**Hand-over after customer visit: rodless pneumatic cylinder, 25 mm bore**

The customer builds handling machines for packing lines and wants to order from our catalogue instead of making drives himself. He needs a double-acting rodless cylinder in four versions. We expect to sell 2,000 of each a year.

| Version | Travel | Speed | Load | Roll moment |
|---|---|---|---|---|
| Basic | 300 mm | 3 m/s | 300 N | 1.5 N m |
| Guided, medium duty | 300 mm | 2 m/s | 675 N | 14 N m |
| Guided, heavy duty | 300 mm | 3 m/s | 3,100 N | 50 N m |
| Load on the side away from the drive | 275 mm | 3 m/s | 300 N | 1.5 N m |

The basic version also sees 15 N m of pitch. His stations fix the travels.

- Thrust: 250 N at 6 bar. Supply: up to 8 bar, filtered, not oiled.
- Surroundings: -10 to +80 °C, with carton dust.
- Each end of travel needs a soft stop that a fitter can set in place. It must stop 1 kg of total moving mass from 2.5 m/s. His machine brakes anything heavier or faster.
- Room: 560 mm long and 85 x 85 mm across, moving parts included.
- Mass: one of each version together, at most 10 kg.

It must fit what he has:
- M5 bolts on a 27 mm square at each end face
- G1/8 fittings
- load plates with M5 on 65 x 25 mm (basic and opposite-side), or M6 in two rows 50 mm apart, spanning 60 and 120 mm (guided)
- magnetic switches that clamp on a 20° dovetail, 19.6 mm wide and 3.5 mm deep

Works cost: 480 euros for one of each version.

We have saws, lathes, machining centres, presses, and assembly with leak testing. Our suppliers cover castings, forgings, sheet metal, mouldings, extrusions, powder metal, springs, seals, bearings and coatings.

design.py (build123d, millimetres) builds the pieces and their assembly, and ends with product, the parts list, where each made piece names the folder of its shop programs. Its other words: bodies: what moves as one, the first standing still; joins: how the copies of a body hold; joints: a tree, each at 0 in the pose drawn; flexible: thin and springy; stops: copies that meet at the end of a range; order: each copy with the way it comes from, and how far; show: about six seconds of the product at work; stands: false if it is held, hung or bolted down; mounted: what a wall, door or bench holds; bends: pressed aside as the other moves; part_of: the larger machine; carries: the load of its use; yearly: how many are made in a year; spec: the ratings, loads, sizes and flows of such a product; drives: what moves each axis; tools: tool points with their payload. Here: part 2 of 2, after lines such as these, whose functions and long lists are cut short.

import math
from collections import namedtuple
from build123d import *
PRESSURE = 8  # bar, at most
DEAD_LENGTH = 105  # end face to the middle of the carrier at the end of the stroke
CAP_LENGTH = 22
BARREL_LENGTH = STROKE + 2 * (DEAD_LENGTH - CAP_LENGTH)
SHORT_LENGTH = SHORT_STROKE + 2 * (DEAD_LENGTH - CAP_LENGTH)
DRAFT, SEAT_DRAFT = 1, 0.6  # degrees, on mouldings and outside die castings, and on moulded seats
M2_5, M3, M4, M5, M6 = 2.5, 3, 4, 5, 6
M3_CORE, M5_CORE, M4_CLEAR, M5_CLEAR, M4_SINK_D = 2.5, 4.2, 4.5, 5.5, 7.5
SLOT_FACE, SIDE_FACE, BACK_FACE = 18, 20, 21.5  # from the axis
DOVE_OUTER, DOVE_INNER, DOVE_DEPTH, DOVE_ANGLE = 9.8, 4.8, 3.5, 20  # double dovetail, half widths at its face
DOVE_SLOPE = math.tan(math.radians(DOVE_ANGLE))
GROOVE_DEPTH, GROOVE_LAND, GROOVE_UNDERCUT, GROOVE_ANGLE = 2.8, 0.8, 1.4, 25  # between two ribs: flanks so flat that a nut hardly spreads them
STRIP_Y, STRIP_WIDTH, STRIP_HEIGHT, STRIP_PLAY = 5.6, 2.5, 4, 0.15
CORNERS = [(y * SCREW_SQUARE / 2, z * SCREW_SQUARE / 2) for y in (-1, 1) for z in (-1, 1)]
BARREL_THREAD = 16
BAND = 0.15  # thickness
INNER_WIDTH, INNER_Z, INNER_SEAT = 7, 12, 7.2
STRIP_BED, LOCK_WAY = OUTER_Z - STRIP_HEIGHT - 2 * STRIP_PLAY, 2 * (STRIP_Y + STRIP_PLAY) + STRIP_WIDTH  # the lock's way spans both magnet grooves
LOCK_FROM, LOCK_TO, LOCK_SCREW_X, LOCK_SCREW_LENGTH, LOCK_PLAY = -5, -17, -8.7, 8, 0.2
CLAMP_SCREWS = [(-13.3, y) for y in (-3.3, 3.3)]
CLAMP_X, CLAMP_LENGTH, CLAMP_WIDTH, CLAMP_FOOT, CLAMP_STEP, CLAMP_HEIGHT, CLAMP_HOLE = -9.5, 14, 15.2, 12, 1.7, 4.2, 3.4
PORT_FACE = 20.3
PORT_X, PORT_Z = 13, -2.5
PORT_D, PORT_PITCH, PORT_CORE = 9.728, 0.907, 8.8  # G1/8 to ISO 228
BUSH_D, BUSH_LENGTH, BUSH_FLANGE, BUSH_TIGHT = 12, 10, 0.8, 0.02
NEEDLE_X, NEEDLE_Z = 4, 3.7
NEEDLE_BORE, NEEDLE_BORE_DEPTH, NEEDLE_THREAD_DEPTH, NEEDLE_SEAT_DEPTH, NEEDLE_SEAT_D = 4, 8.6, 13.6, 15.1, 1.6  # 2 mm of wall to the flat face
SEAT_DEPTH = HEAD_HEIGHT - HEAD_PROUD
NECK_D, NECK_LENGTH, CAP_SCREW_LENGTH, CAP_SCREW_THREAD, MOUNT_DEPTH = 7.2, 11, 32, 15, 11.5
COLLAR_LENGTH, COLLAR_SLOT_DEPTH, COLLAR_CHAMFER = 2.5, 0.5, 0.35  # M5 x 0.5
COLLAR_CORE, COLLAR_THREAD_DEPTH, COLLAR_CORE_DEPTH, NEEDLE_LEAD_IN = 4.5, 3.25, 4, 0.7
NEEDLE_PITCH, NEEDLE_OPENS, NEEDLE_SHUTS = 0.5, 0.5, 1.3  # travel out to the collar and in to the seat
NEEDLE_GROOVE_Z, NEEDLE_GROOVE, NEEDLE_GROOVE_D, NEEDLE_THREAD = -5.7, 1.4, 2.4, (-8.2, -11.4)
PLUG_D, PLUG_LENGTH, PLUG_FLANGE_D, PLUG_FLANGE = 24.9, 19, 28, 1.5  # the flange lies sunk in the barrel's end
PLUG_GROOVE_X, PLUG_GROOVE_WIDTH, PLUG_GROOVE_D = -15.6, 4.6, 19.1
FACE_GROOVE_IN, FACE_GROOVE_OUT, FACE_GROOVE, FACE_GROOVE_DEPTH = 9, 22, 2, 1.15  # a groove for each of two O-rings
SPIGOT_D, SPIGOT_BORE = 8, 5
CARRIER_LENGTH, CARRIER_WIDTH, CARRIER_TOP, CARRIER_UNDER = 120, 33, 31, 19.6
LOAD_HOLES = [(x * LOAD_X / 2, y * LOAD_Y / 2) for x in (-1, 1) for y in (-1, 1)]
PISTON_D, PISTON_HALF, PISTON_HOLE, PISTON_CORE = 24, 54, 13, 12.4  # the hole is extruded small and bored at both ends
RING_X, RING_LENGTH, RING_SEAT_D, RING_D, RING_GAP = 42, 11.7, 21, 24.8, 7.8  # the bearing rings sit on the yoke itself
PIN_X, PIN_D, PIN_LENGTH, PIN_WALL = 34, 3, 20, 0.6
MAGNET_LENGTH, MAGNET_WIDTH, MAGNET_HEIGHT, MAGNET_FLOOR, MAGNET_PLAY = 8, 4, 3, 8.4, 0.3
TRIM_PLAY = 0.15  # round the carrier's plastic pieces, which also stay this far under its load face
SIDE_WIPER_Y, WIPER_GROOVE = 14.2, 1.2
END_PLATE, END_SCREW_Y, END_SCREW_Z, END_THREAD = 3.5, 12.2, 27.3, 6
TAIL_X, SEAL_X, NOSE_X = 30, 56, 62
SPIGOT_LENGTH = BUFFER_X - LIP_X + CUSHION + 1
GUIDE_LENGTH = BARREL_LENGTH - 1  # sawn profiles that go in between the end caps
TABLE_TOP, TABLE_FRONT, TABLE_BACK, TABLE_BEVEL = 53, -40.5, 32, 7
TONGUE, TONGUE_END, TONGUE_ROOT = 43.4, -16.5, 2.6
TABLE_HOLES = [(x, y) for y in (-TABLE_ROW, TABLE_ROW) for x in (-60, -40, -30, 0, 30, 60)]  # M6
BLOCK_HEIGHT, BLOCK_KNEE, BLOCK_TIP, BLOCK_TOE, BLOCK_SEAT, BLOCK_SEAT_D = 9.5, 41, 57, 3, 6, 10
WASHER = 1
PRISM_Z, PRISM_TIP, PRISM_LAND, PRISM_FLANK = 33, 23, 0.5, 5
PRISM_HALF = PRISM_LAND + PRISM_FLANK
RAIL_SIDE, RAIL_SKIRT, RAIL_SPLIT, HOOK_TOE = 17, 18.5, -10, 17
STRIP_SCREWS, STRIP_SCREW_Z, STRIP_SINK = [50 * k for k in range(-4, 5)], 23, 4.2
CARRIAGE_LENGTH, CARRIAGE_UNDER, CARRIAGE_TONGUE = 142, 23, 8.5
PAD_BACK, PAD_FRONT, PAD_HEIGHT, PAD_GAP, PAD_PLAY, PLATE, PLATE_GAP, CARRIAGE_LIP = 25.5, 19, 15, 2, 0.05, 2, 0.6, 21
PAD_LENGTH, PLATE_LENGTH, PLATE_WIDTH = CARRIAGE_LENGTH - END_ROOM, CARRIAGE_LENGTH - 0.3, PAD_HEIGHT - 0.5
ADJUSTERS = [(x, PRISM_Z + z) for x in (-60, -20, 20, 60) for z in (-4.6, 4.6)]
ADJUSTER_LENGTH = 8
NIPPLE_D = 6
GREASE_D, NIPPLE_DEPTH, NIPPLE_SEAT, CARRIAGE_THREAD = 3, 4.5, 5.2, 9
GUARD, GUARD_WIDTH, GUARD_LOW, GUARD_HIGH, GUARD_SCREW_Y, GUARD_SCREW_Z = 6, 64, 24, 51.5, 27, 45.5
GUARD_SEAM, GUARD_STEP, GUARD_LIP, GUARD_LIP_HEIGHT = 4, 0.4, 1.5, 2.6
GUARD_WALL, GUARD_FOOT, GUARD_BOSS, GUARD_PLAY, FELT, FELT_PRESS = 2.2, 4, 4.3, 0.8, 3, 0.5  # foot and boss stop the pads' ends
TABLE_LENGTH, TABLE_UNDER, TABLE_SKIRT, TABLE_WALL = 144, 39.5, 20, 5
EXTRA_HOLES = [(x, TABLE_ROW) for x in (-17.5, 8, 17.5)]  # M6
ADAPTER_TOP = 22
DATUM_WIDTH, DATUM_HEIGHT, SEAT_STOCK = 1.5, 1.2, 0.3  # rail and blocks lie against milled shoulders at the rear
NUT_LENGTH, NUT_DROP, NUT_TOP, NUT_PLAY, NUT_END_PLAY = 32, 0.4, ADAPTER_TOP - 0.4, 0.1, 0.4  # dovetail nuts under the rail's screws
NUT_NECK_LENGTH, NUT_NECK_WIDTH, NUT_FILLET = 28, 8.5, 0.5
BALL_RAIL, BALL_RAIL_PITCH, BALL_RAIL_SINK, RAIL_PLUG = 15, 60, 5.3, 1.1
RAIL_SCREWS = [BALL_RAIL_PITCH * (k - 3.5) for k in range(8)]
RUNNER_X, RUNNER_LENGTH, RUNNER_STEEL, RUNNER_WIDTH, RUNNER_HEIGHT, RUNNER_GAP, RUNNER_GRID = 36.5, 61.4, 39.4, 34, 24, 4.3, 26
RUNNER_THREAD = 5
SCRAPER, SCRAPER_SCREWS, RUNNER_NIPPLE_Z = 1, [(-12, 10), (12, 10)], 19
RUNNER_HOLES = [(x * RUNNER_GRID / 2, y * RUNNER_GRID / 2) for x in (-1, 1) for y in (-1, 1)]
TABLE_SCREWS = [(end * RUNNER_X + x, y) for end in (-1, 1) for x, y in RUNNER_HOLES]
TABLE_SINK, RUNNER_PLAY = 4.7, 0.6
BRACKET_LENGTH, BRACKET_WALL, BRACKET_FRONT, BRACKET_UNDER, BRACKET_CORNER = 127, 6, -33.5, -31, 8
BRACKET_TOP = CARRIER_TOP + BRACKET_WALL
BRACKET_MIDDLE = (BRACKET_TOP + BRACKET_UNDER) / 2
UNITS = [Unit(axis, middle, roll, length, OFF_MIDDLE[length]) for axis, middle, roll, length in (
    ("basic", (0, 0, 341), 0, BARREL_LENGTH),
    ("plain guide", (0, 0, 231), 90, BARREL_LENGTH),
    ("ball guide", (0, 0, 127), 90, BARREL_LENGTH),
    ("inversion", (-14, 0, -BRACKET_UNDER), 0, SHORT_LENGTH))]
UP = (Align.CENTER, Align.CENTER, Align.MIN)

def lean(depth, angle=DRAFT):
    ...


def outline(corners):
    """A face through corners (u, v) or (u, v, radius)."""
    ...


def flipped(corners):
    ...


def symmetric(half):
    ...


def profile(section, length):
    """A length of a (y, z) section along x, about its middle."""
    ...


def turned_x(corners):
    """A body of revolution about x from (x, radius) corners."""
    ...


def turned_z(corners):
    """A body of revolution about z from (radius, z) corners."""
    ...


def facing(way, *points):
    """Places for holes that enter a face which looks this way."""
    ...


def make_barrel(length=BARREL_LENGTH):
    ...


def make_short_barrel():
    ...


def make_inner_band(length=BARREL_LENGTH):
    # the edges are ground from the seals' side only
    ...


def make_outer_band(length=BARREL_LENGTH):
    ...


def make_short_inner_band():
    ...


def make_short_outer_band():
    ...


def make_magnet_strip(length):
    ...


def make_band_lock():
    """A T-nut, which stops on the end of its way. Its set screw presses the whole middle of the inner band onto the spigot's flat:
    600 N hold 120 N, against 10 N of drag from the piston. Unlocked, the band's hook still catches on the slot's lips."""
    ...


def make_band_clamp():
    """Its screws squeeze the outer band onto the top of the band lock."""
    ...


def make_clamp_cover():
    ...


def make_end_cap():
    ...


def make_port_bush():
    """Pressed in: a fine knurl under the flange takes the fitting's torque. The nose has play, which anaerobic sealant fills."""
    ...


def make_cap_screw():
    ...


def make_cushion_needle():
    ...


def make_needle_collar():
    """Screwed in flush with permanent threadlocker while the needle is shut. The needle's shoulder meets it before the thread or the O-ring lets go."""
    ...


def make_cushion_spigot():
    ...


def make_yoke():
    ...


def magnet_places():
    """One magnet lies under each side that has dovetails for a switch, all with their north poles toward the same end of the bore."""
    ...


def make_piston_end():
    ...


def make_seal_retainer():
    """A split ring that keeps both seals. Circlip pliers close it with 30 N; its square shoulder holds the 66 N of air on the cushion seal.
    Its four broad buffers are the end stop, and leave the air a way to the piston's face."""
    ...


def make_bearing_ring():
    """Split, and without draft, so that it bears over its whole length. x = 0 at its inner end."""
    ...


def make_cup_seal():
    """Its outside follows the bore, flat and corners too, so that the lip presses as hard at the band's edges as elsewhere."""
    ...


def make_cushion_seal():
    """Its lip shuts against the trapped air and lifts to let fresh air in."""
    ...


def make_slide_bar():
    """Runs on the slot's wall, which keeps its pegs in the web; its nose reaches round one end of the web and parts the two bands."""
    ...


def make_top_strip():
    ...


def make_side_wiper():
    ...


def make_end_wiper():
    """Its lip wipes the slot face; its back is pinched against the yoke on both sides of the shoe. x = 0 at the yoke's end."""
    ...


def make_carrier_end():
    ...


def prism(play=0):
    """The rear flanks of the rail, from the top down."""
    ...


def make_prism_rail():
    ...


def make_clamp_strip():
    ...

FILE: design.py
def table_corners(wall):
    """Tongue, front, bevel and top, which carriage and table share."""
    return [(TABLE_FRONT + wall, TONGUE_END, 0.4), (TABLE_FRONT, TONGUE_END, 0.4), (TABLE_FRONT, TABLE_TOP - TABLE_BEVEL),
            (TABLE_FRONT + TABLE_BEVEL, TABLE_TOP), (TABLE_BACK, TABLE_TOP, 0.6)]


def beside_tongue(under):
    """What is milled from the front wall to leave the tongue."""
    notch = [(TONGUE / 2, TONGUE_END - 1), (TONGUE / 2, under, TONGUE_ROOT), (TABLE_LENGTH, under), (TABLE_LENGTH, TONGUE_END - 1)]
    with BuildPart() as waste:
        for corners in (notch, flipped(notch)):
            extrude(Plane.XZ * outline(corners), amount=-TABLE_FRONT)
    return waste.part


def carriage_section():
    low, high, front = PRISM_Z - PAD_HEIGHT / 2, PRISM_Z + PAD_HEIGHT / 2, -PAD_BACK - PLATE - PLATE_GAP
    return outline([*table_corners(CARRIAGE_TONGUE), (TABLE_BACK, CARRIAGE_UNDER, 0.6), (CARRIAGE_LIP, CARRIAGE_UNDER, 0.4), (CARRIAGE_LIP, low, 0.4), (PAD_BACK, low), (PAD_BACK, high),
                    (front, high), (front, low), (-CARRIAGE_LIP, low, 0.4), (-CARRIAGE_LIP, CARRIAGE_UNDER, 0.4), (TABLE_FRONT + CARRIAGE_TONGUE, CARRIAGE_UNDER)])


def make_carriage():
    with BuildPart() as carriage:
        add(profile(carriage_section(), CARRIAGE_LENGTH))
        add(beside_tongue(CARRIAGE_UNDER), mode=Mode.SUBTRACT)
        with Locations(*[(x, y, TABLE_TOP) for x, y in TABLE_HOLES]):
            Hole(M6 / 2, CARRIAGE_THREAD)
        with Locations(*facing((0, -1, 0), *[(x, TABLE_FRONT, z) for x, z in ADJUSTERS])):
            Hole(M5 / 2, -TABLE_FRONT - PAD_BACK)
        for side, y in ((-1, TABLE_FRONT), (1, TABLE_BACK)):
            with Locations(*facing((0, side, 0), (0, y, PRISM_Z))):
                CounterBoreHole(GREASE_D / 2, NIPPLE_D / 2, NIPPLE_SEAT, abs(y))
        for end in (-1, 1):
            with Locations(*facing((end, 0, 0), *[(end * CARRIAGE_LENGTH / 2, y, GUARD_SCREW_Z) for y in (-GUARD_SCREW_Y, GUARD_SCREW_Y)])):
                Hole(M4 / 2, END_THREAD)
    return carriage.part


def slide_pad_section():
    """One wedge on each flank of the prism, which drives it into its corner of the seat; grease passes between two of them."""
    tip, low, high = PRISM_TIP + PRISM_LAND + PAD_PLAY * math.sqrt(2), PAD_GAP / 2, PAD_HEIGHT / 2
    return outline([(PAD_BACK, low, 0.5), (PAD_BACK, high, 0.5), (PAD_FRONT, high, 0.5), (PAD_FRONT, tip - PAD_FRONT), (tip - low, low)])


def make_slide_pad():
    return profile(slide_pad_section(), PAD_LENGTH)


def make_pressure_plate():
    with BuildPart() as plate:
        with BuildSketch():
            RectangleRounded(PLATE_LENGTH, PLATE_WIDTH, 1)
            Circle(GREASE_D / 2, mode=Mode.SUBTRACT)
        extrude(amount=PLATE)
    return plate.part


def guard_pocket(play=0):
    """Rear half of the felt's room, from the top down."""
    side, top = GUARD_WIDTH / 2 - GUARD_WALL - play, GUARD_HIGH - GUARD_WALL - play
    y, z = GUARD_SCREW_Y - GUARD_BOSS - play, 2 * PRISM_Z - GUARD_LOW - GUARD_FOOT - play
    return [(y, top, 1), (y, z, 1), (side, z, 1), (side, GUARD_LOW + GUARD_FOOT + play, 1)]


def rail_way(play):
    flanks = prism(play)
    return symmetric([*flanks, (flanks[-1][0], RAIL_SKIRT)])


def make_wiper_cover():
    half = GUARD_WIDTH / 2
    with BuildPart() as cover:
        for inset, depth in ((0, GUARD_SEAM), (GUARD_STEP, GUARD)):
            extrude(Plane.YZ * symmetric([(half - inset, GUARD_LOW + inset, 1.5), (half - inset, GUARD_HIGH - inset, 1.5)]), amount=depth, taper=DRAFT)
        fillet(cover.faces().sort_by(Axis.X)[-1].edges(), 0.6)
        top = PRISM_Z + PRISM_HALF  # a scraping lip stands out over the rail's top
        extrude(Plane.XZ * outline([(GUARD, top), (GUARD + GUARD_LIP, top), (GUARD + GUARD_LIP, top + GUARD_PLAY + 0.6), (GUARD, top + GUARD_PLAY + GUARD_LIP_HEIGHT)]),
                amount=PRISM_TIP - PRISM_FLANK, both=True)
        extrude(Plane.YZ * symmetric(guard_pocket()), amount=FELT, taper=DRAFT, mode=Mode.SUBTRACT)
        extrude(Plane.YZ * rail_way(GUARD_PLAY), amount=GUARD + GUARD_LIP, taper=DRAFT, mode=Mode.SUBTRACT)
        with BuildSketch(Plane.YZ):
            with Locations((-GUARD_SCREW_Y, GUARD_SCREW_Z), (GUARD_SCREW_Y, GUARD_SCREW_Z)):
                Circle(M4_CLEAR / 2 + lean(GUARD))
        extrude(amount=GUARD, taper=DRAFT, mode=Mode.SUBTRACT)
    return cover.part


def felt_section():
    with BuildSketch() as section:
        add(symmetric(guard_pocket(0.1)))
        add(rail_way(-FELT_PRESS), mode=Mode.SUBTRACT)
    return section.sketch


def make_felt():
    with BuildPart() as felt:
        extrude(Plane.YZ * felt_section(), amount=FELT)
    return felt.part


def drive_block_section():
    """In (x, z), standing on the carrier."""
    return outline([(TONGUE / 2, 0), (BLOCK_TIP, 0, 0.4), (BLOCK_TIP, BLOCK_TOE, 1), (BLOCK_KNEE, BLOCK_HEIGHT, 2), (TONGUE / 2, BLOCK_HEIGHT, 0.4)])


def make_drive_block():
    with BuildPart() as block:
        extrude(Plane.XZ * drive_block_section(), amount=CARRIER_WIDTH / 2, both=True)
        with Locations(*[(x, y, BLOCK_HEIGHT) for x, y in LOAD_HOLES if x > 0]):
            CounterBoreHole(M5_CLEAR / 2, BLOCK_SEAT_D / 2, BLOCK_HEIGHT - BLOCK_SEAT)
    return block.part


def make_grease_nipple():
    """Drive-in funnel nipple to DIN 3405, with its ball."""
    with BuildPart() as nipple:
        add(turned_z([(2.2, 0), (NIPPLE_D / 2 - 0.3, 0), (NIPPLE_D / 2 + 0.04, -0.3), (NIPPLE_D / 2 + 0.04, 0.5 - NIPPLE_DEPTH), (NIPPLE_D / 2 - 0.2, -NIPPLE_DEPTH), (0.9, -NIPPLE_DEPTH), (0.9, -1.2)]))
        with Locations((0, 0, -1.7)):
            Sphere(1.2)
    return nipple.part


# ================================================================ ball guide and inversion bracket

def rail_adapter_section(stock=0):
    side, back, top = BALL_RAIL / 2, BALL_RAIL / 2 + DATUM_WIDTH, ADAPTER_TOP + DATUM_HEIGHT
    return outline([(-side, SIDE_FACE), (back, SIDE_FACE, 0.4), (back, top, 0.4), (side - stock, top), (side - stock, ADAPTER_TOP + stock), (-side, ADAPTER_TOP + stock)])


def make_rail_adapter():
    """Lies on the dovetail's two ribs, located by the nuts' necks, and seats the rail's whole foot against a shoulder."""
    with BuildPart() as adapter:
        add(profile(rail_adapter_section(), GUIDE_LENGTH))
        with BuildSketch(Plane.XY.offset(ADAPTER_TOP)):
            with Locations(*[(x, 0) for x in RAIL_SCREWS]):
                SlotOverall(NUT_NECK_LENGTH + NUT_END_PLAY, NUT_NECK_WIDTH + NUT_PLAY)
        extrude(amount=SIDE_FACE - ADAPTER_TOP, mode=Mode.SUBTRACT)
    return adapter.part


def dovetail_nut_blank():
    """Its flanks centre it in the groove. The long neck holds the thread, spreads the screw's pull along both flanks, and stops short of the rail."""
    flank, top = GROOVE_UNDERCUT - 0.3, SIDE_FACE - GROOVE_LAND
    with BuildPart() as nut:
        add(profile(symmetric([(DOVE_INNER + flank, SIDE_FACE - GROOVE_DEPTH + NUT_DROP), (DOVE_INNER + flank, top - lean(flank, GROOVE_ANGLE)), (DOVE_INNER, top)]), NUT_LENGTH))
        with BuildSketch(Plane.XY.offset(top)):
            SlotOverall(NUT_NECK_LENGTH, NUT_NECK_WIDTH)
        extrude(amount=NUT_TOP - top)
        _, shoulder, _ = nut.faces().filter_by(Plane.XY).sort_by(Axis.Z)
        fillet(shoulder.inner_wires()[0].edges(), NUT_FILLET)
        chamfer(nut.edges().group_by(Axis.Z)[-1], 0.3)
    return nut.part


def make_dovetail_nut():
    with BuildPart() as nut:
        add(dovetail_nut_blank())
        with Locations((0, 0, ADAPTER_TOP)):
            Hole(M4 / 2)
    return nut.part


def ball_rail_section(play=0):
    side, waist, top = BALL_RAIL / 2 + play, BALL_RAIL / 2 - 2 + play, BALL_RAIL + play
    foot = [(side, 0)] if play else [(side - 0.3, 0), (side, 0.3), (side, 2.6), (side - 0.3, 2.9), (side, 3.2)]  # a line marks the datum face
    return symmetric([*foot, (side, 4.5), (waist, 6.2), (waist, 10.8), (side, 12.8), (side, top - 0.8), (side - 0.8, top)])


def make_ball_rail():
    with BuildPart() as rail:
        add(profile(ball_rail_section(), BARREL_LENGTH))
        with Locations(*[(x, 0, BALL_RAIL) for x in RAIL_SCREWS]):
            CounterBoreHole(M4_CLEAR / 2, M4_SINK_D / 2, BALL_RAIL_SINK)
    return rail.part


def make_rail_plug():
    """Pressed in flush over each screw, so that the blocks' seals meet no hole."""
    rim = M4_SINK_D / 2 + 0.04
    return turned_z([(0, 0), (rim, 0), (rim, 0.3 - RAIL_PLUG), (rim - 0.2, -RAIL_PLUG), (0, -RAIL_PLUG)])


def make_block_scraper():
    side, low, top = RUNNER_WIDTH / 2 - 1, RUNNER_GAP + 1, RUNNER_HEIGHT - 1.2
    with BuildPart() as plate:
        with BuildSketch(Plane.YZ.offset(RUNNER_LENGTH / 2)):
            add(symmetric([(side - 1.5, low, 1), (side, 14), (side - 4, 14, 1), (side - 4, 17.5, 1), (side, 17.5), (side, top, 1)]))
            add(ball_rail_section(0.4), mode=Mode.SUBTRACT)
            with Locations(*SCRAPER_SCREWS):
                Circle(1, mode=Mode.SUBTRACT)
            with Locations((0, RUNNER_NIPPLE_Z)):
                Circle(2, mode=Mode.SUBTRACT)
        extrude(amount=SCRAPER)
    return plate.part


def make_ball_block():
    height, end = RUNNER_HEIGHT - RUNNER_GAP, RUNNER_LENGTH / 2
    with BuildPart() as block:
        with Locations((0, 0, RUNNER_GAP)):
            Box(RUNNER_STEEL, RUNNER_WIDTH, height, align=UP)
            Box(RUNNER_LENGTH - 3, RUNNER_WIDTH - 1, height - 0.6, align=UP)  # ball returns
            Box(RUNNER_LENGTH, RUNNER_WIDTH - 2.5, height - 1.4, align=UP)  # end seals
        add(profile(ball_rail_section(0.15), RUNNER_LENGTH), mode=Mode.SUBTRACT)
        with Locations(*[(end + SCRAPER, y, z) for y, z in SCRAPER_SCREWS]):  # screws of seal and scraper
            add(turned_x([(-SCRAPER, 0), (-SCRAPER, 1), (0, 1), (0, 2), (1, 2, 0.5), (1, 0)]))
        with Locations((end + SCRAPER, 0, RUNNER_NIPPLE_Z)):  # grease nipple
            add(turned_x([(-SCRAPER, 0), (-SCRAPER, 2), (2.5, 2), (3, 1.5), (2.4, 0)]))
        with BuildSketch(Plane.YZ.offset(end + SCRAPER)):
            with Locations((0, RUNNER_NIPPLE_Z)):
                RegularPolygon(3, 6, major_radius=False)
        extrude(amount=2)
        with Locations(*[(x, y, RUNNER_HEIGHT) for x, y in RUNNER_HOLES]):
            Hole(M4 / 2, RUNNER_THREAD)
    return block.part


def table_section(stock=0):
    seat, datum, side = ADAPTER_TOP + RUNNER_HEIGHT - stock, RUNNER_WIDTH / 2 - stock, RUNNER_WIDTH / 2 + RUNNER_PLAY - stock
    return outline([*table_corners(TABLE_WALL), (TABLE_BACK, TABLE_UNDER, 0.6), (datum, TABLE_UNDER), (datum, seat), (-side, seat),
                    (-side, TABLE_UNDER), (TABLE_FRONT + TABLE_WALL, TABLE_UNDER, 1.5)])


def make_table():
    with BuildPart() as table:
        add(profile(table_section(), TABLE_LENGTH))
        add(beside_tongue(TABLE_SKIRT), mode=Mode.SUBTRACT)
        with Locations(*[(x, y, TABLE_TOP) for x, y in TABLE_HOLES + EXTRA_HOLES]):
            Hole(M6 / 2)
        with Locations(*[(x, y, TABLE_TOP) for x, y in TABLE_SCREWS]):
            CounterBoreHole(M4_CLEAR / 2, M4_SINK_D / 2, TABLE_SINK)
    return table.part


def bracket_section():
    back, web, low = CARRIER_WIDTH / 2, BRACKET_FRONT + BRACKET_WALL, BRACKET_UNDER + BRACKET_WALL
    return outline([(back, BRACKET_TOP, 0.5), (BRACKET_FRONT, BRACKET_TOP, BRACKET_CORNER), (BRACKET_FRONT, BRACKET_UNDER, BRACKET_CORNER), (back, BRACKET_UNDER, 0.5),
                    (back, low, 0.5), (web, low, 3), (web, CARRIER_TOP, 3), (back, CARRIER_TOP, 0.5)])


def make_inversion_bracket():
    with BuildPart() as bracket:
        add(profile(bracket_section(), BRACKET_LENGTH))
        with Locations(*[(x, y, BRACKET_TOP) for x, y in LOAD_HOLES]):
            Hole(M5_CLEAR / 2, BRACKET_WALL)
        with Locations(*facing((0, -1, 0), *[(x, BRACKET_FRONT, BRACKET_MIDDLE + y) for x, y in LOAD_HOLES])):
            Hole(M5 / 2, BRACKET_WALL)
        with Locations(*facing((0, 0, -1), *[(x, y, BRACKET_UNDER) for x, y in LOAD_HOLES])):  # the carrier's pattern again, opposite the slot
            Hole(M5 / 2, BRACKET_WALL)
    return bracket.part


# ================================================================ standard parts

def socket_screw(corners, key, depth):
    with BuildPart() as screw:
        add(turned_z(corners))
        with BuildSketch(Plane.XY.offset(corners[0][1])):
            RegularPolygon(key / 2, 6, major_radius=False)
        extrude(amount=-depth, mode=Mode.SUBTRACT)
    return screw.part


def screw_tip(d, length):
    return [(d / 2, 0.12 * d - length), (0.38 * d, -length), (0, -length)]


def make_socket_cap_screw(d, length):  # ISO 4762
    head, key = {4: (7, 3), 5: (8.5, 4)}[d]
    return socket_screw([(0, d), (0.45 * head, d), (head / 2, 0.9 * d), (head / 2, 0), (d / 2, 0), *screw_tip(d, length)], key, 0.55 * d)


def make_button_screw():  # ISO 7380 M3x8
    return socket_screw([(0, 1.65), (1.3, 1.65), (2.2, 1.2, 2), (2.85, 0.3), (2.85, 0), (M3 / 2, 0), *screw_tip(M3, 8)], 2, 1.1)


def make_lock_screw():  # ISO 4028 M4, dog point
    neck = 2 - LOCK_SCREW_LENGTH
    return socket_screw([(0, 0), (M4 / 2, 0), (M4 / 2, neck + 0.4), (1.6, neck), (1.25, neck), (1.25, -LOCK_SCREW_LENGTH), (0, -LOCK_SCREW_LENGTH)], 2, 2.5)


def make_countersunk_screw():  # ISO 10642 M2.5x8
    return socket_screw([(0, 0), (2.8, 0), (1.25, -1.55), *screw_tip(2.5, 8)], 1.5, 1.1)


def make_set_screw(d, length):  # ISO 4026
    return socket_screw([(0, 0), (d / 2, 0), *screw_tip(d, length)], d / 2, 0.4 * length)


def make_lock_washer():
    with BuildPart() as washer:
        with BuildSketch():
            add(outline([tuple(Vector(4.5 - 0.3 * (k % 2), 0).rotate(Axis.Z, 10 * k))[:2] for k in range(36)]))
            Circle(2.65, mode=Mode.SUBTRACT)
        extrude(amount=WASHER)
    return washer.part


def make_spring_pin():  # ISO 8752, as fitted
    with BuildPart() as pin:
        Cylinder(PIN_D / 2, PIN_LENGTH, align=UP)
        chamfer(pin.edges().filter_by(GeomType.CIRCLE), PIN_WALL / 2)
        Cylinder(PIN_D / 2 - PIN_WALL, PIN_LENGTH, align=UP, mode=Mode.SUBTRACT)
        Box(PIN_D, 0.36, PIN_LENGTH, align=(Align.MIN, Align.CENTER, Align.MIN), mode=Mode.SUBTRACT)
    return pin.part


def make_magnet():
    with BuildPart() as magnet:
        Box(MAGNET_LENGTH, MAGNET_WIDTH, MAGNET_HEIGHT, align=UP)
    return magnet.part


def make_o_ring(bore, cord):
    with BuildPart() as ring:
        with BuildSketch(Plane.XZ):
            with Locations(((bore + cord) / 2, 0)):
                RegularPolygon(cord / 2, 8)
        revolve(axis=Axis.Z)
    return ring.part


# ================================================================ assembly

if __name__ == "__main__":
    TO_X, TO_FRONT, TO_BACK, ABOUT = Rot(0, 90, 0), Rot(90, 0, 0), Rot(-90, 0, 0), (Rot(0, 0, 180), Rot(0, 0, 0))
    barrels = [Pos(middle) * Rot(roll, 0, 0) for _, middle, roll, _, _ in UNITS]
    pistons = [barrel * Pos(unit.shift, 0, 0) for barrel, unit in zip(barrels, UNITS)]
    ends = [barrel * turn * Pos(unit.length / 2, 0, 0) for barrel, unit in zip(barrels, UNITS) for turn in ABOUT]
    caps = [Pos(middle) * Rot(2 * roll, 0, 0) * Rot(0, turn, 0) * Pos(length / 2, 0, 0) for _, middle, roll, length, _ in UNITS for turn in (180, 0)]  # ports of the guided units face the rear
    noses = [piston * turn for piston in pistons for turn in ABOUT]
    carrier_ends = [nose * Pos(CARRIER_LENGTH / 2, 0, 0) for nose in noses]
    needles = [cap * Pos(NEEDLE_X, -PORT_FACE, NEEDLE_Z) * TO_FRONT for cap in caps]
    plain, ball = Pos(UNITS[1].middle), Pos(UNITS[2].middle)
    carriage, table = plain * Pos(UNITS[1].shift, 0, 0), ball * Pos(UNITS[2].shift, 0, 0)
    guards = [carriage * turn * Pos(CARRIAGE_LENGTH / 2, 0, 0) for turn in ABOUT]
    washers = [pistons[k] * Pos(x, y, CARRIER_TOP + seat) for k, seat in ((1, BLOCK_SEAT), (2, BLOCK_SEAT), (3, BRACKET_WALL)) for x, y in LOAD_HOLES]

    def at(places, piece, *offsets):
        return [place * offset * piece for place in places for offset in offsets or [Location()]]

    strip_seats = [Pos(0, y, STRIP_BED + STRIP_HEIGHT) for y in (-STRIP_Y, STRIP_Y)]
    face_groove = Pos(-FACE_GROOVE_DEPTH / 2, 0, 0) * TO_X
    assembly = Compound(children=[
        *at(barrels[:3], make_barrel()),  # Barrel
        barrels[3] * make_short_barrel(),  # Short barrel-1
        *at(barrels[:3], make_inner_band()),  # Inner band
        barrels[3] * make_short_inner_band(),  # Short inner band-1
        *at(barrels[:3], make_outer_band()),  # Outer band
        barrels[3] * make_short_outer_band(),  # Short outer band-1
        *at(barrels[:3], make_magnet_strip(BARREL_LENGTH), *strip_seats),  # Magnet strip
        *at(barrels[3:], make_magnet_strip(SHORT_LENGTH), *strip_seats),  # Short magnet strip
        *at(ends, make_cushion_spigot()),  # Cushion spigot
        *at(ends, make_o_ring(19, 3.5), Pos(PLUG_GROOVE_X, 0, 0) * TO_X),  # Bore O-ring
        *at(ends, make_o_ring(19, 1.5), face_groove),  # Outer face O-ring
        *at(ends, make_o_ring(9, 1.5), face_groove),  # Inner face O-ring
        *at(ends, make_band_lock()),  # Band lock
        *at(ends, make_lock_screw(), Pos(LOCK_SCREW_X, 0, INNER_Z + BAND + LOCK_SCREW_LENGTH)),  # Lock screw
        *at(ends, make_band_clamp(), Pos(0, 0, SLOT_FACE)),  # Band clamp
        *at(ends, make_button_screw(), *[Pos(x, y, SLOT_FACE + CLAMP_HEIGHT) for x, y in CLAMP_SCREWS]),  # Clamp screw
        *at(ends, make_clamp_cover(), Pos(0, 0, SLOT_FACE)),  # Clamp cover
        *at(caps, make_end_cap()),  # End cap
        *at(caps, make_port_bush(), Pos(PORT_X, -PORT_FACE, PORT_Z) * TO_FRONT),  # Port bush
        *at(needles, make_cushion_needle(), Rot(0, 0, 45)),  # Cushion needle
        *at(needles, make_o_ring(2.2, 1), Pos(0, 0, NEEDLE_GROOVE_Z)),  # Needle O-ring
        *at(needles, make_needle_collar(), Rot(0, 0, 45)),  # Needle collar
        *at(caps, make_cap_screw(), *[Pos(CAP_LENGTH - SEAT_DEPTH, y, z) * TO_X for y, z in CORNERS]),  # Cap screw
        *at(pistons, make_yoke()),  # Yoke
        *at(pistons, make_magnet(), *magnet_places()),  # Sensing magnet
        *at(pistons, make_top_strip()),  # Top strip
        *at(noses, make_slide_bar()),  # Slide bar
        *at(noses, make_piston_end()),  # Piston end
        *at(noses, make_spring_pin(), Pos(PIN_X, PIN_LENGTH / 2, 0) * TO_FRONT),  # Piston pin
        *at(noses, make_bearing_ring(), Pos(PISTON_HALF - TRIM_PLAY - RING_LENGTH, 0, 0)),  # Bearing ring
        *at(noses, make_cup_seal(), Pos(SEAL_X, 0, 0)),  # Cup seal
        *at(noses, make_cushion_seal(), Pos(SEAL_X, 0, 0)),  # Cushion seal
        *at(noses, make_seal_retainer()),  # Seal retainer
        *at(noses, make_side_wiper(), Pos(0, SIDE_WIPER_Y, 0)),  # Side wiper
        *at(carrier_ends, make_end_wiper()),  # End wiper
        *at(carrier_ends, make_carrier_end()),  # Carrier end
        *at(carrier_ends, make_countersunk_screw(), *[Pos(END_PLATE, y, END_SCREW_Z) * TO_X for y in (-END_SCREW_Y, END_SCREW_Y)]),  # Carrier end screw
        plain * make_prism_rail(),  # Prism rail-1
        plain * make_clamp_strip(),  # Clamp strip-1
        *at([plain], make_socket_cap_screw(M4, 12), *[Pos(x, STRIP_SINK - RAIL_SIDE, STRIP_SCREW_Z) * TO_FRONT for x in STRIP_SCREWS]),  # Strip screw
        carriage * make_carriage(),  # Carriage-1
        *at([carriage * Pos(0, 0, PRISM_Z)], make_slide_pad(), *[turn * Rot(0, over, 0) for turn in ABOUT for over in (0, 180)]),  # Slide pad
        carriage * Pos(0, -PAD_BACK, PRISM_Z) * TO_FRONT * make_pressure_plate(),  # Pressure plate-1
        *at([carriage], make_set_screw(M5, ADJUSTER_LENGTH), *[Pos(x, -PAD_BACK - PLATE - ADJUSTER_LENGTH, z) * TO_FRONT for x, z in ADJUSTERS]),  # Adjusting screw
        *at([carriage], make_grease_nipple(), Pos(0, TABLE_FRONT, PRISM_Z) * TO_FRONT, Pos(0, TABLE_BACK, PRISM_Z) * TO_BACK),  # Grease nipple
        *at(guards, make_felt()),  # Felt
        *at(guards, make_wiper_cover()),  # Wiper cover
        *at(guards, make_socket_cap_screw(M4, 10), *[Pos(GUARD, y, GUARD_SCREW_Z) * TO_X for y in (-GUARD_SCREW_Y, GUARD_SCREW_Y)]),  # Wiper screw
        *at(noses[2:6], make_drive_block(), Pos(0, 0, CARRIER_TOP)),  # Drive block
        ball * make_rail_adapter(),  # Rail adapter-1
        *at([ball], make_dovetail_nut(), *[Pos(x, 0, 0) for x in RAIL_SCREWS]),  # Dovetail nut
        ball * Pos(0, 0, ADAPTER_TOP) * make_ball_rail(),  # Ball rail-1
        *at([ball], make_socket_cap_screw(M4, 14), *[Pos(x, 0, ADAPTER_TOP + BALL_RAIL - BALL_RAIL_SINK) for x in RAIL_SCREWS]),  # Rail screw
        *at([ball], make_rail_plug(), *[Pos(x, 0, ADAPTER_TOP + BALL_RAIL) for x in RAIL_SCREWS]),  # Rail plug
        *at([table * turn for turn in ABOUT], make_ball_block(), Pos(RUNNER_X, 0, ADAPTER_TOP)),  # Ball block
        *at([table * turn for turn in ABOUT], make_block_scraper(), Pos(RUNNER_X, 0, ADAPTER_TOP)),  # Block scraper
        table * make_table(),  # Table-1
        *at([table], make_socket_cap_screw(M4, 6), *[Pos(x, y, TABLE_TOP - TABLE_SINK) for x, y in TABLE_SCREWS]),  # Table screw
        pistons[3] * make_inversion_bracket(),  # Inversion bracket-1
        *at(washers, make_lock_washer()),  # Lock washer
        *at(washers, make_socket_cap_screw(M5, 14), Pos(0, 0, WASHER)),  # Carrier screw
    ])


# ================================================================ product

def copies(name, count, lot=0):
    """The names of one lot of so many copies."""
    return [f"{name}-{lot * count + n + 1}" for n in range(count)]


def cut_to_length(name, unit, count=1):
    return copies(name, count, unit) if UNITS[unit].length == BARREL_LENGTH else copies("Short " + name.lower(), count)


def put(names, way, travel):
    return {"put": [names] if isinstance(names, str) else names, "from": list(way), "travel": travel}


def cylinder_order(unit):
    _, _, roll, length, _ = UNITS[unit]
    side, up = (Vector(0, 0, 1), Vector(0, -1, 0)) if roll else (Vector(0, 1, 0), Vector(0, 0, 1))
    along, port = Vector(1, 0, 0), Vector(0, 1 if roll else -1, 0)
    both = [(2 * unit + 1, -1), (2 * unit + 2, 1)]
    steps, piston = [], [{"put": copies("Yoke", 1, unit)}]
    piston += [put(magnet, way, 10) for magnet, way in zip(copies("Sensing magnet", 3, unit), (-side, -up, side))]
    for n, end in both:
        steps.append({"group": f"piston end {n}", "steps": [
            {"put": [f"Piston end-{n}"]}, put(f"Cup seal-{n}", along * end, 15),
            put(f"Cushion seal-{n}", along * end, 15), put(f"Seal retainer-{n}", along * end, 15)]})
        piston += [{"put": [f"Slide bar-{n}"], "path": [list(side * end * 2), list(along * end * 100)]}, put(f"Side wiper-{n}", along, 130)]
    for n, end in both:
        piston += [put(f"Bearing ring-{n}", along * end, 25), put(f"@piston end {n}", along * end, 40), put(f"Piston pin-{n}", side, 30)]
    steps += [{"group": f"piston {unit + 1}", "steps": piston},
              put(cut_to_length("Barrel", unit), (0, -1, 0), 100), put(cut_to_length("Magnet strip", unit, 2), up, 10),
              put(f"@piston {unit + 1}", along, length / 2 + 70),
              *[put(f"Band lock-{n}", along * end, 25) for n, end in both],
              # The inner band is laid through the yoke before the piston ends, and goes in with the piston; its hooks dip into the bore while the locks pass
              {"put": cut_to_length("Inner band", unit), "in_place": "threaded"}]
    for n, end in both:  # a blade holds the hook back while the greased spigot goes in
        steps += [{"group": f"spigot {n}", "steps": [{"put": [f"Cushion spigot-{n}"]}, put(f"Bore O-ring-{n}", along * -end, 35)]}, put(f"@spigot {n}", along * end, 50)]
    # One end is locked, the piston is stroked, and the other hook is drawn taut and locked.
    steps += [*[put(f"Lock screw-{n}", up, 15) for n, _ in both], {"put": cut_to_length("Outer band", unit), "in_place": "threaded"}, put(copies("Top strip", 1, unit), along, 130)]
    for n, end in both:
        steps += [{"group": f"carrier end {n}", "steps": [{"put": [f"Carrier end-{n}"]}, put(f"End wiper-{n}", -up, 10)]},
                  put(f"@carrier end {n}", along * end, 15), put(copies("Carrier end screw", 2, n - 1), along * end, 15)]
    if UNITS[unit].axis == "ball guide":
        steps += [put(nut, along, length / 2 - x + NUT_LENGTH) for nut, x in zip(copies("Dovetail nut", len(RAIL_SCREWS)), RAIL_SCREWS)]
    for n, end in both:
        steps += [put(f"Band clamp-{n}", up, 10), put(copies("Clamp screw", 2, n - 1), up, 20), put(f"Clamp cover-{n}", up, 12),
                  put([f"Outer face O-ring-{n}", f"Inner face O-ring-{n}"], along * end, 10),
                  {"group": f"needle {n}", "steps": [{"put": [f"Cushion needle-{n}"]}, put(f"Needle O-ring-{n}", port, 10)]},
                  {"group": f"cap {n}", "steps": [{"put": [f"End cap-{n}"]}, put(f"Port bush-{n}", port, 15), put(f"@needle {n}", port, 20), put(f"Needle collar-{n}", port, 10)]},
                  put(f"@cap {n}", along * end, 15), put(copies("Cap screw", 4, n - 1), along * end, 40)]
    return steps


def drive_block_order(lot):
    return [put(copies("Drive block", 2, lot), (0, -1, 0), 20), put(copies("Lock washer", 4, lot), (0, -1, 0), 10), put(copies("Carrier screw", 4, lot), (0, -1, 0), 20)]


PLAIN_GUIDE_ORDER = [
    put("Clamp strip-1", (0, -DOVE_SLOPE, 1), 15), put("Prism rail-1", (0, DOVE_SLOPE, 1), 15), put(copies("Strip screw", len(STRIP_SCREWS)), (0, -1, 0), 30),
    {"group": "carriage", "steps": [
        {"put": ["Carriage-1"]}, put("Grease nipple-1", (0, -1, 0), 10), put("Grease nipple-2", (0, 1, 0), 10), put("Pressure plate-1", (1, 0, 0), 150),
        put(copies("Adjusting screw", len(ADJUSTERS)), (0, -1, 0), 20)]},
    put("@carriage", (1, 0, 0), 340), put(copies("Slide pad", 4), (1, 0, 0), 150),
    *[put(names, (end, 0, 0), travel) for n, end in ((1, -1), (2, 1)) for names, travel in ((f"Felt-{n}", 190), (f"Wiper cover-{n}", 190), (copies("Wiper screw", 2, n - 1), 20))],
    *drive_block_order(0)]

BALL_GUIDE_ORDER = [
    put("Rail adapter-1", (0, 0, 1), 10), put("Ball rail-1", (0, 0, 1), 20), put(copies("Rail screw", len(RAIL_SCREWS)), (0, 0, 1), 25),
    put(copies("Rail plug", len(RAIL_SCREWS)), (0, 0, 1), 10), *[put([f"Ball block-{n}", f"Block scraper-{n}"], (end, 0, 0), 260) for n, end in ((1, -1), (2, 1))],
    put("Table-1", (0, 0, 1), 70), put(copies("Table screw", len(TABLE_SCREWS)), (0, 0, 1), 15), *drive_block_order(1)]
INVERSION_ORDER = [put("Inversion bracket-1", (0, -1, 0), 50), put(copies("Lock washer", 4, 2), (0, 0, 1), 10), put(copies("Carrier screw", 4, 2), (0, 0, 1), 20)]

PISTON_PIECES = {"Yoke": 1, "Sensing magnet": 3, "Top strip": 1, "Slide bar": 2, "Piston end": 2, "Piston pin": 2, "Bearing ring": 2, "Cup seal": 2,
                 "Cushion seal": 2, "Seal retainer": 2, "Side wiper": 2, "End wiper": 2, "Carrier end": 2, "Carrier end screw": 4}
CARRIED = [[],
           ["Carriage-1", "Pressure plate-1", *copies("Slide pad", 4), *copies("Adjusting screw", len(ADJUSTERS)), *copies("Grease nipple", 2), *copies("Felt", 2),
            *copies("Wiper cover", 2), *copies("Wiper screw", 4), *copies("Drive block", 2), *copies("Lock washer", 4), *copies("Carrier screw", 4)],
           ["Table-1", *copies("Ball block", 2), *copies("Block scraper", 2), *copies("Table screw", len(TABLE_SCREWS)), *copies("Drive block", 2, 1), *copies("Lock washer", 4, 1), *copies("Carrier screw", 4, 1)],
           ["Inversion bracket-1", *copies("Lock washer", 4, 2), *copies("Carrier screw", 4, 2)]]
AXES = [unit.axis for unit in UNITS]
RANGES = [[end * (length / 2 + CAP_LENGTH - DEAD_LENGTH) - shift for end in (-1, 1)] for _, _, _, length, shift in UNITS]
ENDS = range(1, 2 * len(UNITS) + 1)
NEEDLE_RANGE = [-360 * NEEDLE_OPENS / NEEDLE_PITCH, 360 * NEEDLE_SHUTS / NEEDLE_PITCH]
# What each carrier bears, with the load over its middle; off it, the roll moment stays under 1.5, 14, 50 and 1.5 N m.
# These are no masses to lift or to stop from full speed: an air cushion takes about 4 J (1 kg at 2.8 m/s, 30 kg at 0.5, 300 kg at 0.16),
# and beyond that the host machine throttles the exhaust or carries shock absorbers.
LOADS = [("Yoke-1", CARRIER_TOP, 300), ("Carriage-1", TABLE_TOP, 675), ("Table-1", TABLE_TOP, 3100), ("Inversion bracket-1", BRACKET_UNDER, 300)]  # rated, N
PROFILE, ACETAL, SINTERED = "aluminium 6063-T6", "acetal (POM)", "sintered steel"
SPRING_STRIP = "stainless steel 420"  # hardened chromium steel, which a magnet holds
BALL_GUIDE = f"profile rail and carriage 15, low, {BARREL_LENGTH} long, two carriages, 11.4 kN"


def made(name, material, finish, **more):
    return {name: {"folder": name.lower().replace(" ", "_"), "material": material, "finish": finish, **more}}


def thread(male, d, pitch, start, end):
    return {"male": male, "d": d, "pitch": pitch, "from": list(start), "to": list(end)}


def air_way(unit, end):
    """From one port, through cap and spigot, into its chamber."""
    middle, front = Vector(unit.middle), -1 if unit.roll else 1
    return {"of": "air", "bar": PRESSURE, "bore": SPIGOT_BORE - 1, "in": list(middle + (end * (unit.length / 2 + PORT_X), front * (3 - PORT_FACE), front * end * PORT_Z)),
            "out": list(middle + (end * (unit.length / 2 - PLUG_LENGTH - SPIGOT_LENGTH + 2), 0, 0))}


def needle_joint(n):
    """Set with a screwdriver: clockwise it shuts the bypass. Its O-ring's friction keeps the setting."""
    unit, end = UNITS[(n - 1) // 2], (-1) ** n
    front = -1 if unit.roll else 1
    return {"name": f"cushion {n}", "type": "screw", "on": "barrels", "moves": f"needle {n}", "pitch": NEEDLE_PITCH, "range": NEEDLE_RANGE, "axis": [0, front, 0],
            "at": list(Vector(unit.middle) + (end * (unit.length / 2 + NEEDLE_X), -front * PORT_FACE, front * end * NEEDLE_Z)), "holds_by": [f"Needle O-ring-{n}", f"End cap-{n}"]}


def barrel_threads(length):
    return [thread(False, 5, 0.8, (end * length / 2, y, z), (end * (length / 2 - BARREL_THREAD), y, z)) for end in (-1, 1) for y, z in CORNERS]


product = {
    "name": "Rodless pneumatic cylinders, bore 25: basic, plain guide, ball guide and inversion bracket",
    "yearly": 2000,
    "pieces": {
        **made("Barrel", PROFILE, "anodised aluminium", threads=barrel_threads(BARREL_LENGTH)),
        **made("Short barrel", PROFILE, "anodised aluminium", threads=barrel_threads(SHORT_LENGTH)),
        **made("Inner band", SPRING_STRIP, "stainless steel", flexible=True),
        **made("Short inner band", SPRING_STRIP, "stainless steel", flexible=True),
        **made("Outer band", SPRING_STRIP, "stainless steel", flexible=True),
        **made("Short outer band", SPRING_STRIP, "stainless steel", flexible=True),
        **made("Cushion spigot", "aluminium 6061-T6", "aluminium"),
        **made("Band lock", SINTERED, "blackened steel"),
        **made("Band clamp", SINTERED, "blackened steel"),
        **made("Clamp cover", "PA6", "black plastic"),
        **made("End cap", "aluminium A380", "black paint",
               threads=[thread(False, 3, 0.5, (NEEDLE_X, NEEDLE_BORE_DEPTH - PORT_FACE, NEEDLE_Z), (NEEDLE_X, NEEDLE_THREAD_DEPTH - PORT_FACE, NEEDLE_Z)),
                        thread(False, 5, NEEDLE_PITCH, (NEEDLE_X, -PORT_FACE, NEEDLE_Z), (NEEDLE_X, COLLAR_THREAD_DEPTH - PORT_FACE, NEEDLE_Z))]),
        **made("Port bush", "brass C360", "brass", threads=[thread(False, PORT_D, PORT_PITCH, (0, 0, 0), (0, 0, -BUSH_LENGTH))]),
        **made("Cushion needle", "brass C360", "brass", threads=[thread(True, 3, 0.5, (0, 0, NEEDLE_THREAD[0]), (0, 0, NEEDLE_THREAD[1]))]),
        **made("Needle collar", "brass C360", "brass", threads=[thread(True, 5, NEEDLE_PITCH, (0, 0, 0), (0, 0, -COLLAR_LENGTH))]),
        **made("Cap screw", "bolt steel 23MnB4", "zinc steel", threads=[thread(True, 5, 0.8, (0, 0, CAP_SCREW_THREAD - CAP_SCREW_LENGTH), (0, 0, -CAP_SCREW_LENGTH))]),
        **made("Yoke", "aluminium 6061-T6", "black anodised"),
        **made("Top strip", "PA6", "#332c30 plastic"),
        **made("Slide bar", ACETAL, "white plastic"),
        **made("Piston end", ACETAL, "white plastic"),
        **made("Bearing ring", ACETAL, "grey plastic"),
        **made("Seal retainer", ACETAL, "white plastic"),
        **made("Side wiper", "TPE", "black plastic"),  # both wipers are thermoplastic polyurethane
        **made("End wiper", "TPE", "#a9a9b8 plastic"),
        **made("Carrier end", ACETAL, "black plastic"),
        **made("Prism rail", PROFILE, "anodised aluminium"),
        **made("Clamp strip", PROFILE, "anodised aluminium"),
        **made("Carriage", PROFILE, "anodised aluminium"),
        **made("Slide pad", ACETAL, "grey plastic"),
        **made("Pressure plate", "stainless steel 304", "stainless steel"),
        **made("Felt", "felt", "grey felt"),
        **made("Wiper cover", "PA6-GF30", "black plastic"),
        **made("Drive block", PROFILE, "black anodised"),
        **made("Rail adapter", "aluminium 6061-T6", "black anodised"),
        **made("Dovetail nut", SINTERED, "blackened steel"),
        **made("Table", PROFILE, "anodised aluminium"),
        **made("Inversion bracket", PROFILE, "anodised aluminium"),
        "Magnet strip": {"bought": "bonded ferrite magnet strip 2.5 x 4 x 430, magnetised through its height", "material": "ferrite", "finish": "dark grey plastic", "grams": 15},
        "Short magnet strip": {"bought": "bonded ferrite magnet strip 2.5 x 4 x 405, magnetised through its height", "material": "ferrite", "finish": "dark grey plastic", "grams": 14},
        "Sensing magnet": {"bought": "NdFeB block magnet 8 x 4 x 3, N35, magnetised along its length", "material": "NdFeB", "finish": "chrome", "grams": 0.72},
        # The seal maker moulds the cup seal's outline and lug to order.
        "Cup seal": {"bought": "pneumatic piston cup seal 25 x 17 x 5.5 with flat and lug, NBR", "material": "rubber NBR", "finish": "black rubber", "grams": 1.4},
        "Cushion seal": {"bought": "pneumatic cushion lip seal 8 x 13 x 3.4, NBR", "material": "rubber NBR", "finish": "black rubber", "grams": 0.3},
        "Bore O-ring": {"bought": "ORING 19x3.5", "material": "rubber NBR"},
        "Outer face O-ring": {"bought": "ORING 19x1.5", "material": "rubber NBR"},
        "Inner face O-ring": {"bought": "ORING 9x1.5", "material": "rubber NBR"},
        "Needle O-ring": {"bought": "ORING 2.2x1", "material": "rubber NBR"},
        "Piston pin": {"bought": "slotted spring pin ISO 8752 3 x 20, heavy duty, 6.32 kN", "material": "spring steel", "finish": "oiled spring steel", "grams": 0.66, "flexible": True},
        # Every screw without a lock washer goes in with removable threadlocker, the adjusting screws too.
        # Torques in N m: cap and carrier 3, rail and table 2, strip 1.5, wiper 0.7, clamp 0.6, lock 0.5, carrier end 0.15.
        "Clamp screw": {"bought": "ISO7380 M3x8"},
        "Lock screw": {"bought": "set screw with dog point ISO 4028 M4 x 8, socket 2", "material": "steel, 45H", "finish": "blackened steel", "grams": 0.5,
                       "threads": [thread(True, 4, 0.7, (0, 0, 0), (0, 0, 2 - LOCK_SCREW_LENGTH))]},
        "Carrier end screw": {"bought": "ISO10642 M2.5x8", "finish": "blackened steel"},
        "Strip screw": {"bought": "ISO4762 M4x12", "finish": "zinc steel"},
        "Wiper screw": {"bought": "ISO4762 M4x10", "finish": "zinc steel"},
        "Adjusting screw": {"bought": "ISO4026 M5x8", "finish": "blackened steel"},
        "Rail screw": {"bought": "ISO4762 M4x14", "finish": "blackened steel"},
        "Table screw": {"bought": "ISO4762 M4x6", "finish": "blackened steel"},
        "Carrier screw": {"bought": "ISO4762 M5x14", "finish": "zinc steel"},
        "Lock washer": {"bought": "ribbed lock washer M5, 5.3 x 9 x 1", "material": "spring steel", "finish": "zinc steel", "grams": 0.3},
        "Grease nipple": {"bought": "drive-in funnel grease nipple 6, DIN 3405", "material": "steel", "finish": "zinc steel", "grams": 0.8},
        "Ball rail": {"bought": BALL_GUIDE, "material": "bearing steel", "finish": "polished steel", "grams": 675},
        "Rail plug": {"bought": "cap for the bolt holes of profile rail 15, 7.5 x 1.1", "material": ACETAL, "finish": "#5c5254 plastic", "grams": 0.07},
        "Block scraper": {"bought": BALL_GUIDE, "material": "stainless steel", "finish": "stainless steel", "grams": 3},
        "Ball block": {"bought": BALL_GUIDE, "material": "bearing steel", "finish": "blackened steel", "grams": 160,
                       "threads": [thread(False, 4, 0.7, (x, y, RUNNER_HEIGHT), (x, y, RUNNER_HEIGHT - RUNNER_THREAD)) for x, y in RUNNER_HOLES]},
    },
    "bodies": {"barrels": [cut_to_length("Barrel", k)[0] for k in range(4)],
               **{f"{axis} piston": [c for name, count in PISTON_PIECES.items() for c in copies(name, count, k)] + CARRIED[k] for k, axis in enumerate(AXES)},
               **{f"needle {n}": [f"Cushion needle-{n}", f"Needle O-ring-{n}"] for n in ENDS}},
    "joins": [*[[f"{a}-{n}", f"{b}-{n}", how] for n in ENDS
                for a, b, how in (("Port bush", "End cap", "press"), ("Clamp cover", "Band clamp", "snap"), ("Seal retainer", "Piston end", "snap"))],
              *[[c, f"Yoke-{k + 1}", how] for k in range(4)
                for name, how in (("Sensing magnet", "glue"), ("Piston pin", "press")) for c in copies(name, PISTON_PIECES[name], k)],
              *[[c, cut_to_length("Barrel", k)[0], "glue"] for k in range(4) for c in cut_to_length("Magnet strip", k, 2)],
              *[[c, "Carriage-1", "press"] for c in copies("Grease nipple", 2)],
              *[[c, "Ball rail-1", "press"] for c in copies("Rail plug", len(RAIL_SCREWS))]],
    "joints": [*[{"name": axis, "type": "slide", "on": "barrels", "moves": f"{axis} piston", "at": list(UNITS[k].middle), "axis": [1, 0, 0], "range": RANGES[k]} for k, axis in enumerate(AXES)],
               *[needle_joint(n) for n in ENDS]],
    "stops": [*[{"joint": axis, "at": RANGES[k][e], "between": [f"Seal retainer-{2 * k + e + 1}", f"Cushion spigot-{2 * k + e + 1}"]} for k, axis in enumerate(AXES) for e in (0, 1)],
              *[{"joint": f"cushion {n}", "at": angle, "between": [f"Cushion needle-{n}", f"{stop}-{n}"]} for n in ENDS for angle, stop in zip(NEEDLE_RANGE, ("Needle collar", "End cap"))]],
    # Air is the only supply: 250 N at 6 bar and 340 N at 8 bar after friction. Valves, switches and guards belong to the host machine.
    "drives": [{"joint": axis, "by": [cut_to_length("Barrel", k)[0], f"Yoke-{k + 1}"], "rated": 250, "peak": 340, "speed": speed, "brake": False}
               for k, (axis, speed) in enumerate(zip(AXES, (3000, 2000, 3000, 3000)))],
    "tools": [{"on": on, "at": [x + shift, y, z + top], "payload_kg": round(newtons / 9.81)} for (on, top, newtons), (_, (x, y, z), _, _, shift) in zip(LOADS, UNITS)],
    # The bands stand still, and the bow that ramps, noses and shoes give them travels with the piston.
    "bends": [[cut_to_length(strip, k)[0], c] for k in range(4)
              for strip, names in (("Inner band", ("Yoke", "Slide bar", "Piston end", "Cup seal")), ("Outer band", ("Yoke", "Slide bar", "End wiper", "Carrier end")))
              for name in names for c in copies(name, PISTON_PIECES[name], k)],
    "order": [*cylinder_order(3), *INVERSION_ORDER, *cylinder_order(2), *BALL_GUIDE_ORDER, *cylinder_order(1), *PLAIN_GUIDE_ORDER, *cylinder_order(0)],
    "show": [{"move": {axis: RANGES[k][k % 2] for k, axis in enumerate(AXES)}, "seconds": 1.5},
             {"move": {axis: RANGES[k][1 - k % 2] for k, axis in enumerate(AXES)}, "seconds": 2.5},
             {"move": {axis: 0 for axis in AXES}, "seconds": 1.5}],
    "carries": [{"on": [on], "newtons": newtons} for on, _, newtons in LOADS],
    "stands": False,
    "mounted": copies("Cap screw", 32),  # each unit is bolted to its host by the M5 threads in these heads
    "part_of": "handling machine",
    "spec": {"grams": 8500, "mates": [[bush, "G1/8"] for bush in copies("Port bush", 8)],
             "flows": [air_way(unit, end) for unit in UNITS for end in (-1, 1)],
             "loads": [{"in": cut_to_length("Barrel", k)[0], "bar": PRESSURE} for k in range(4)]},
}
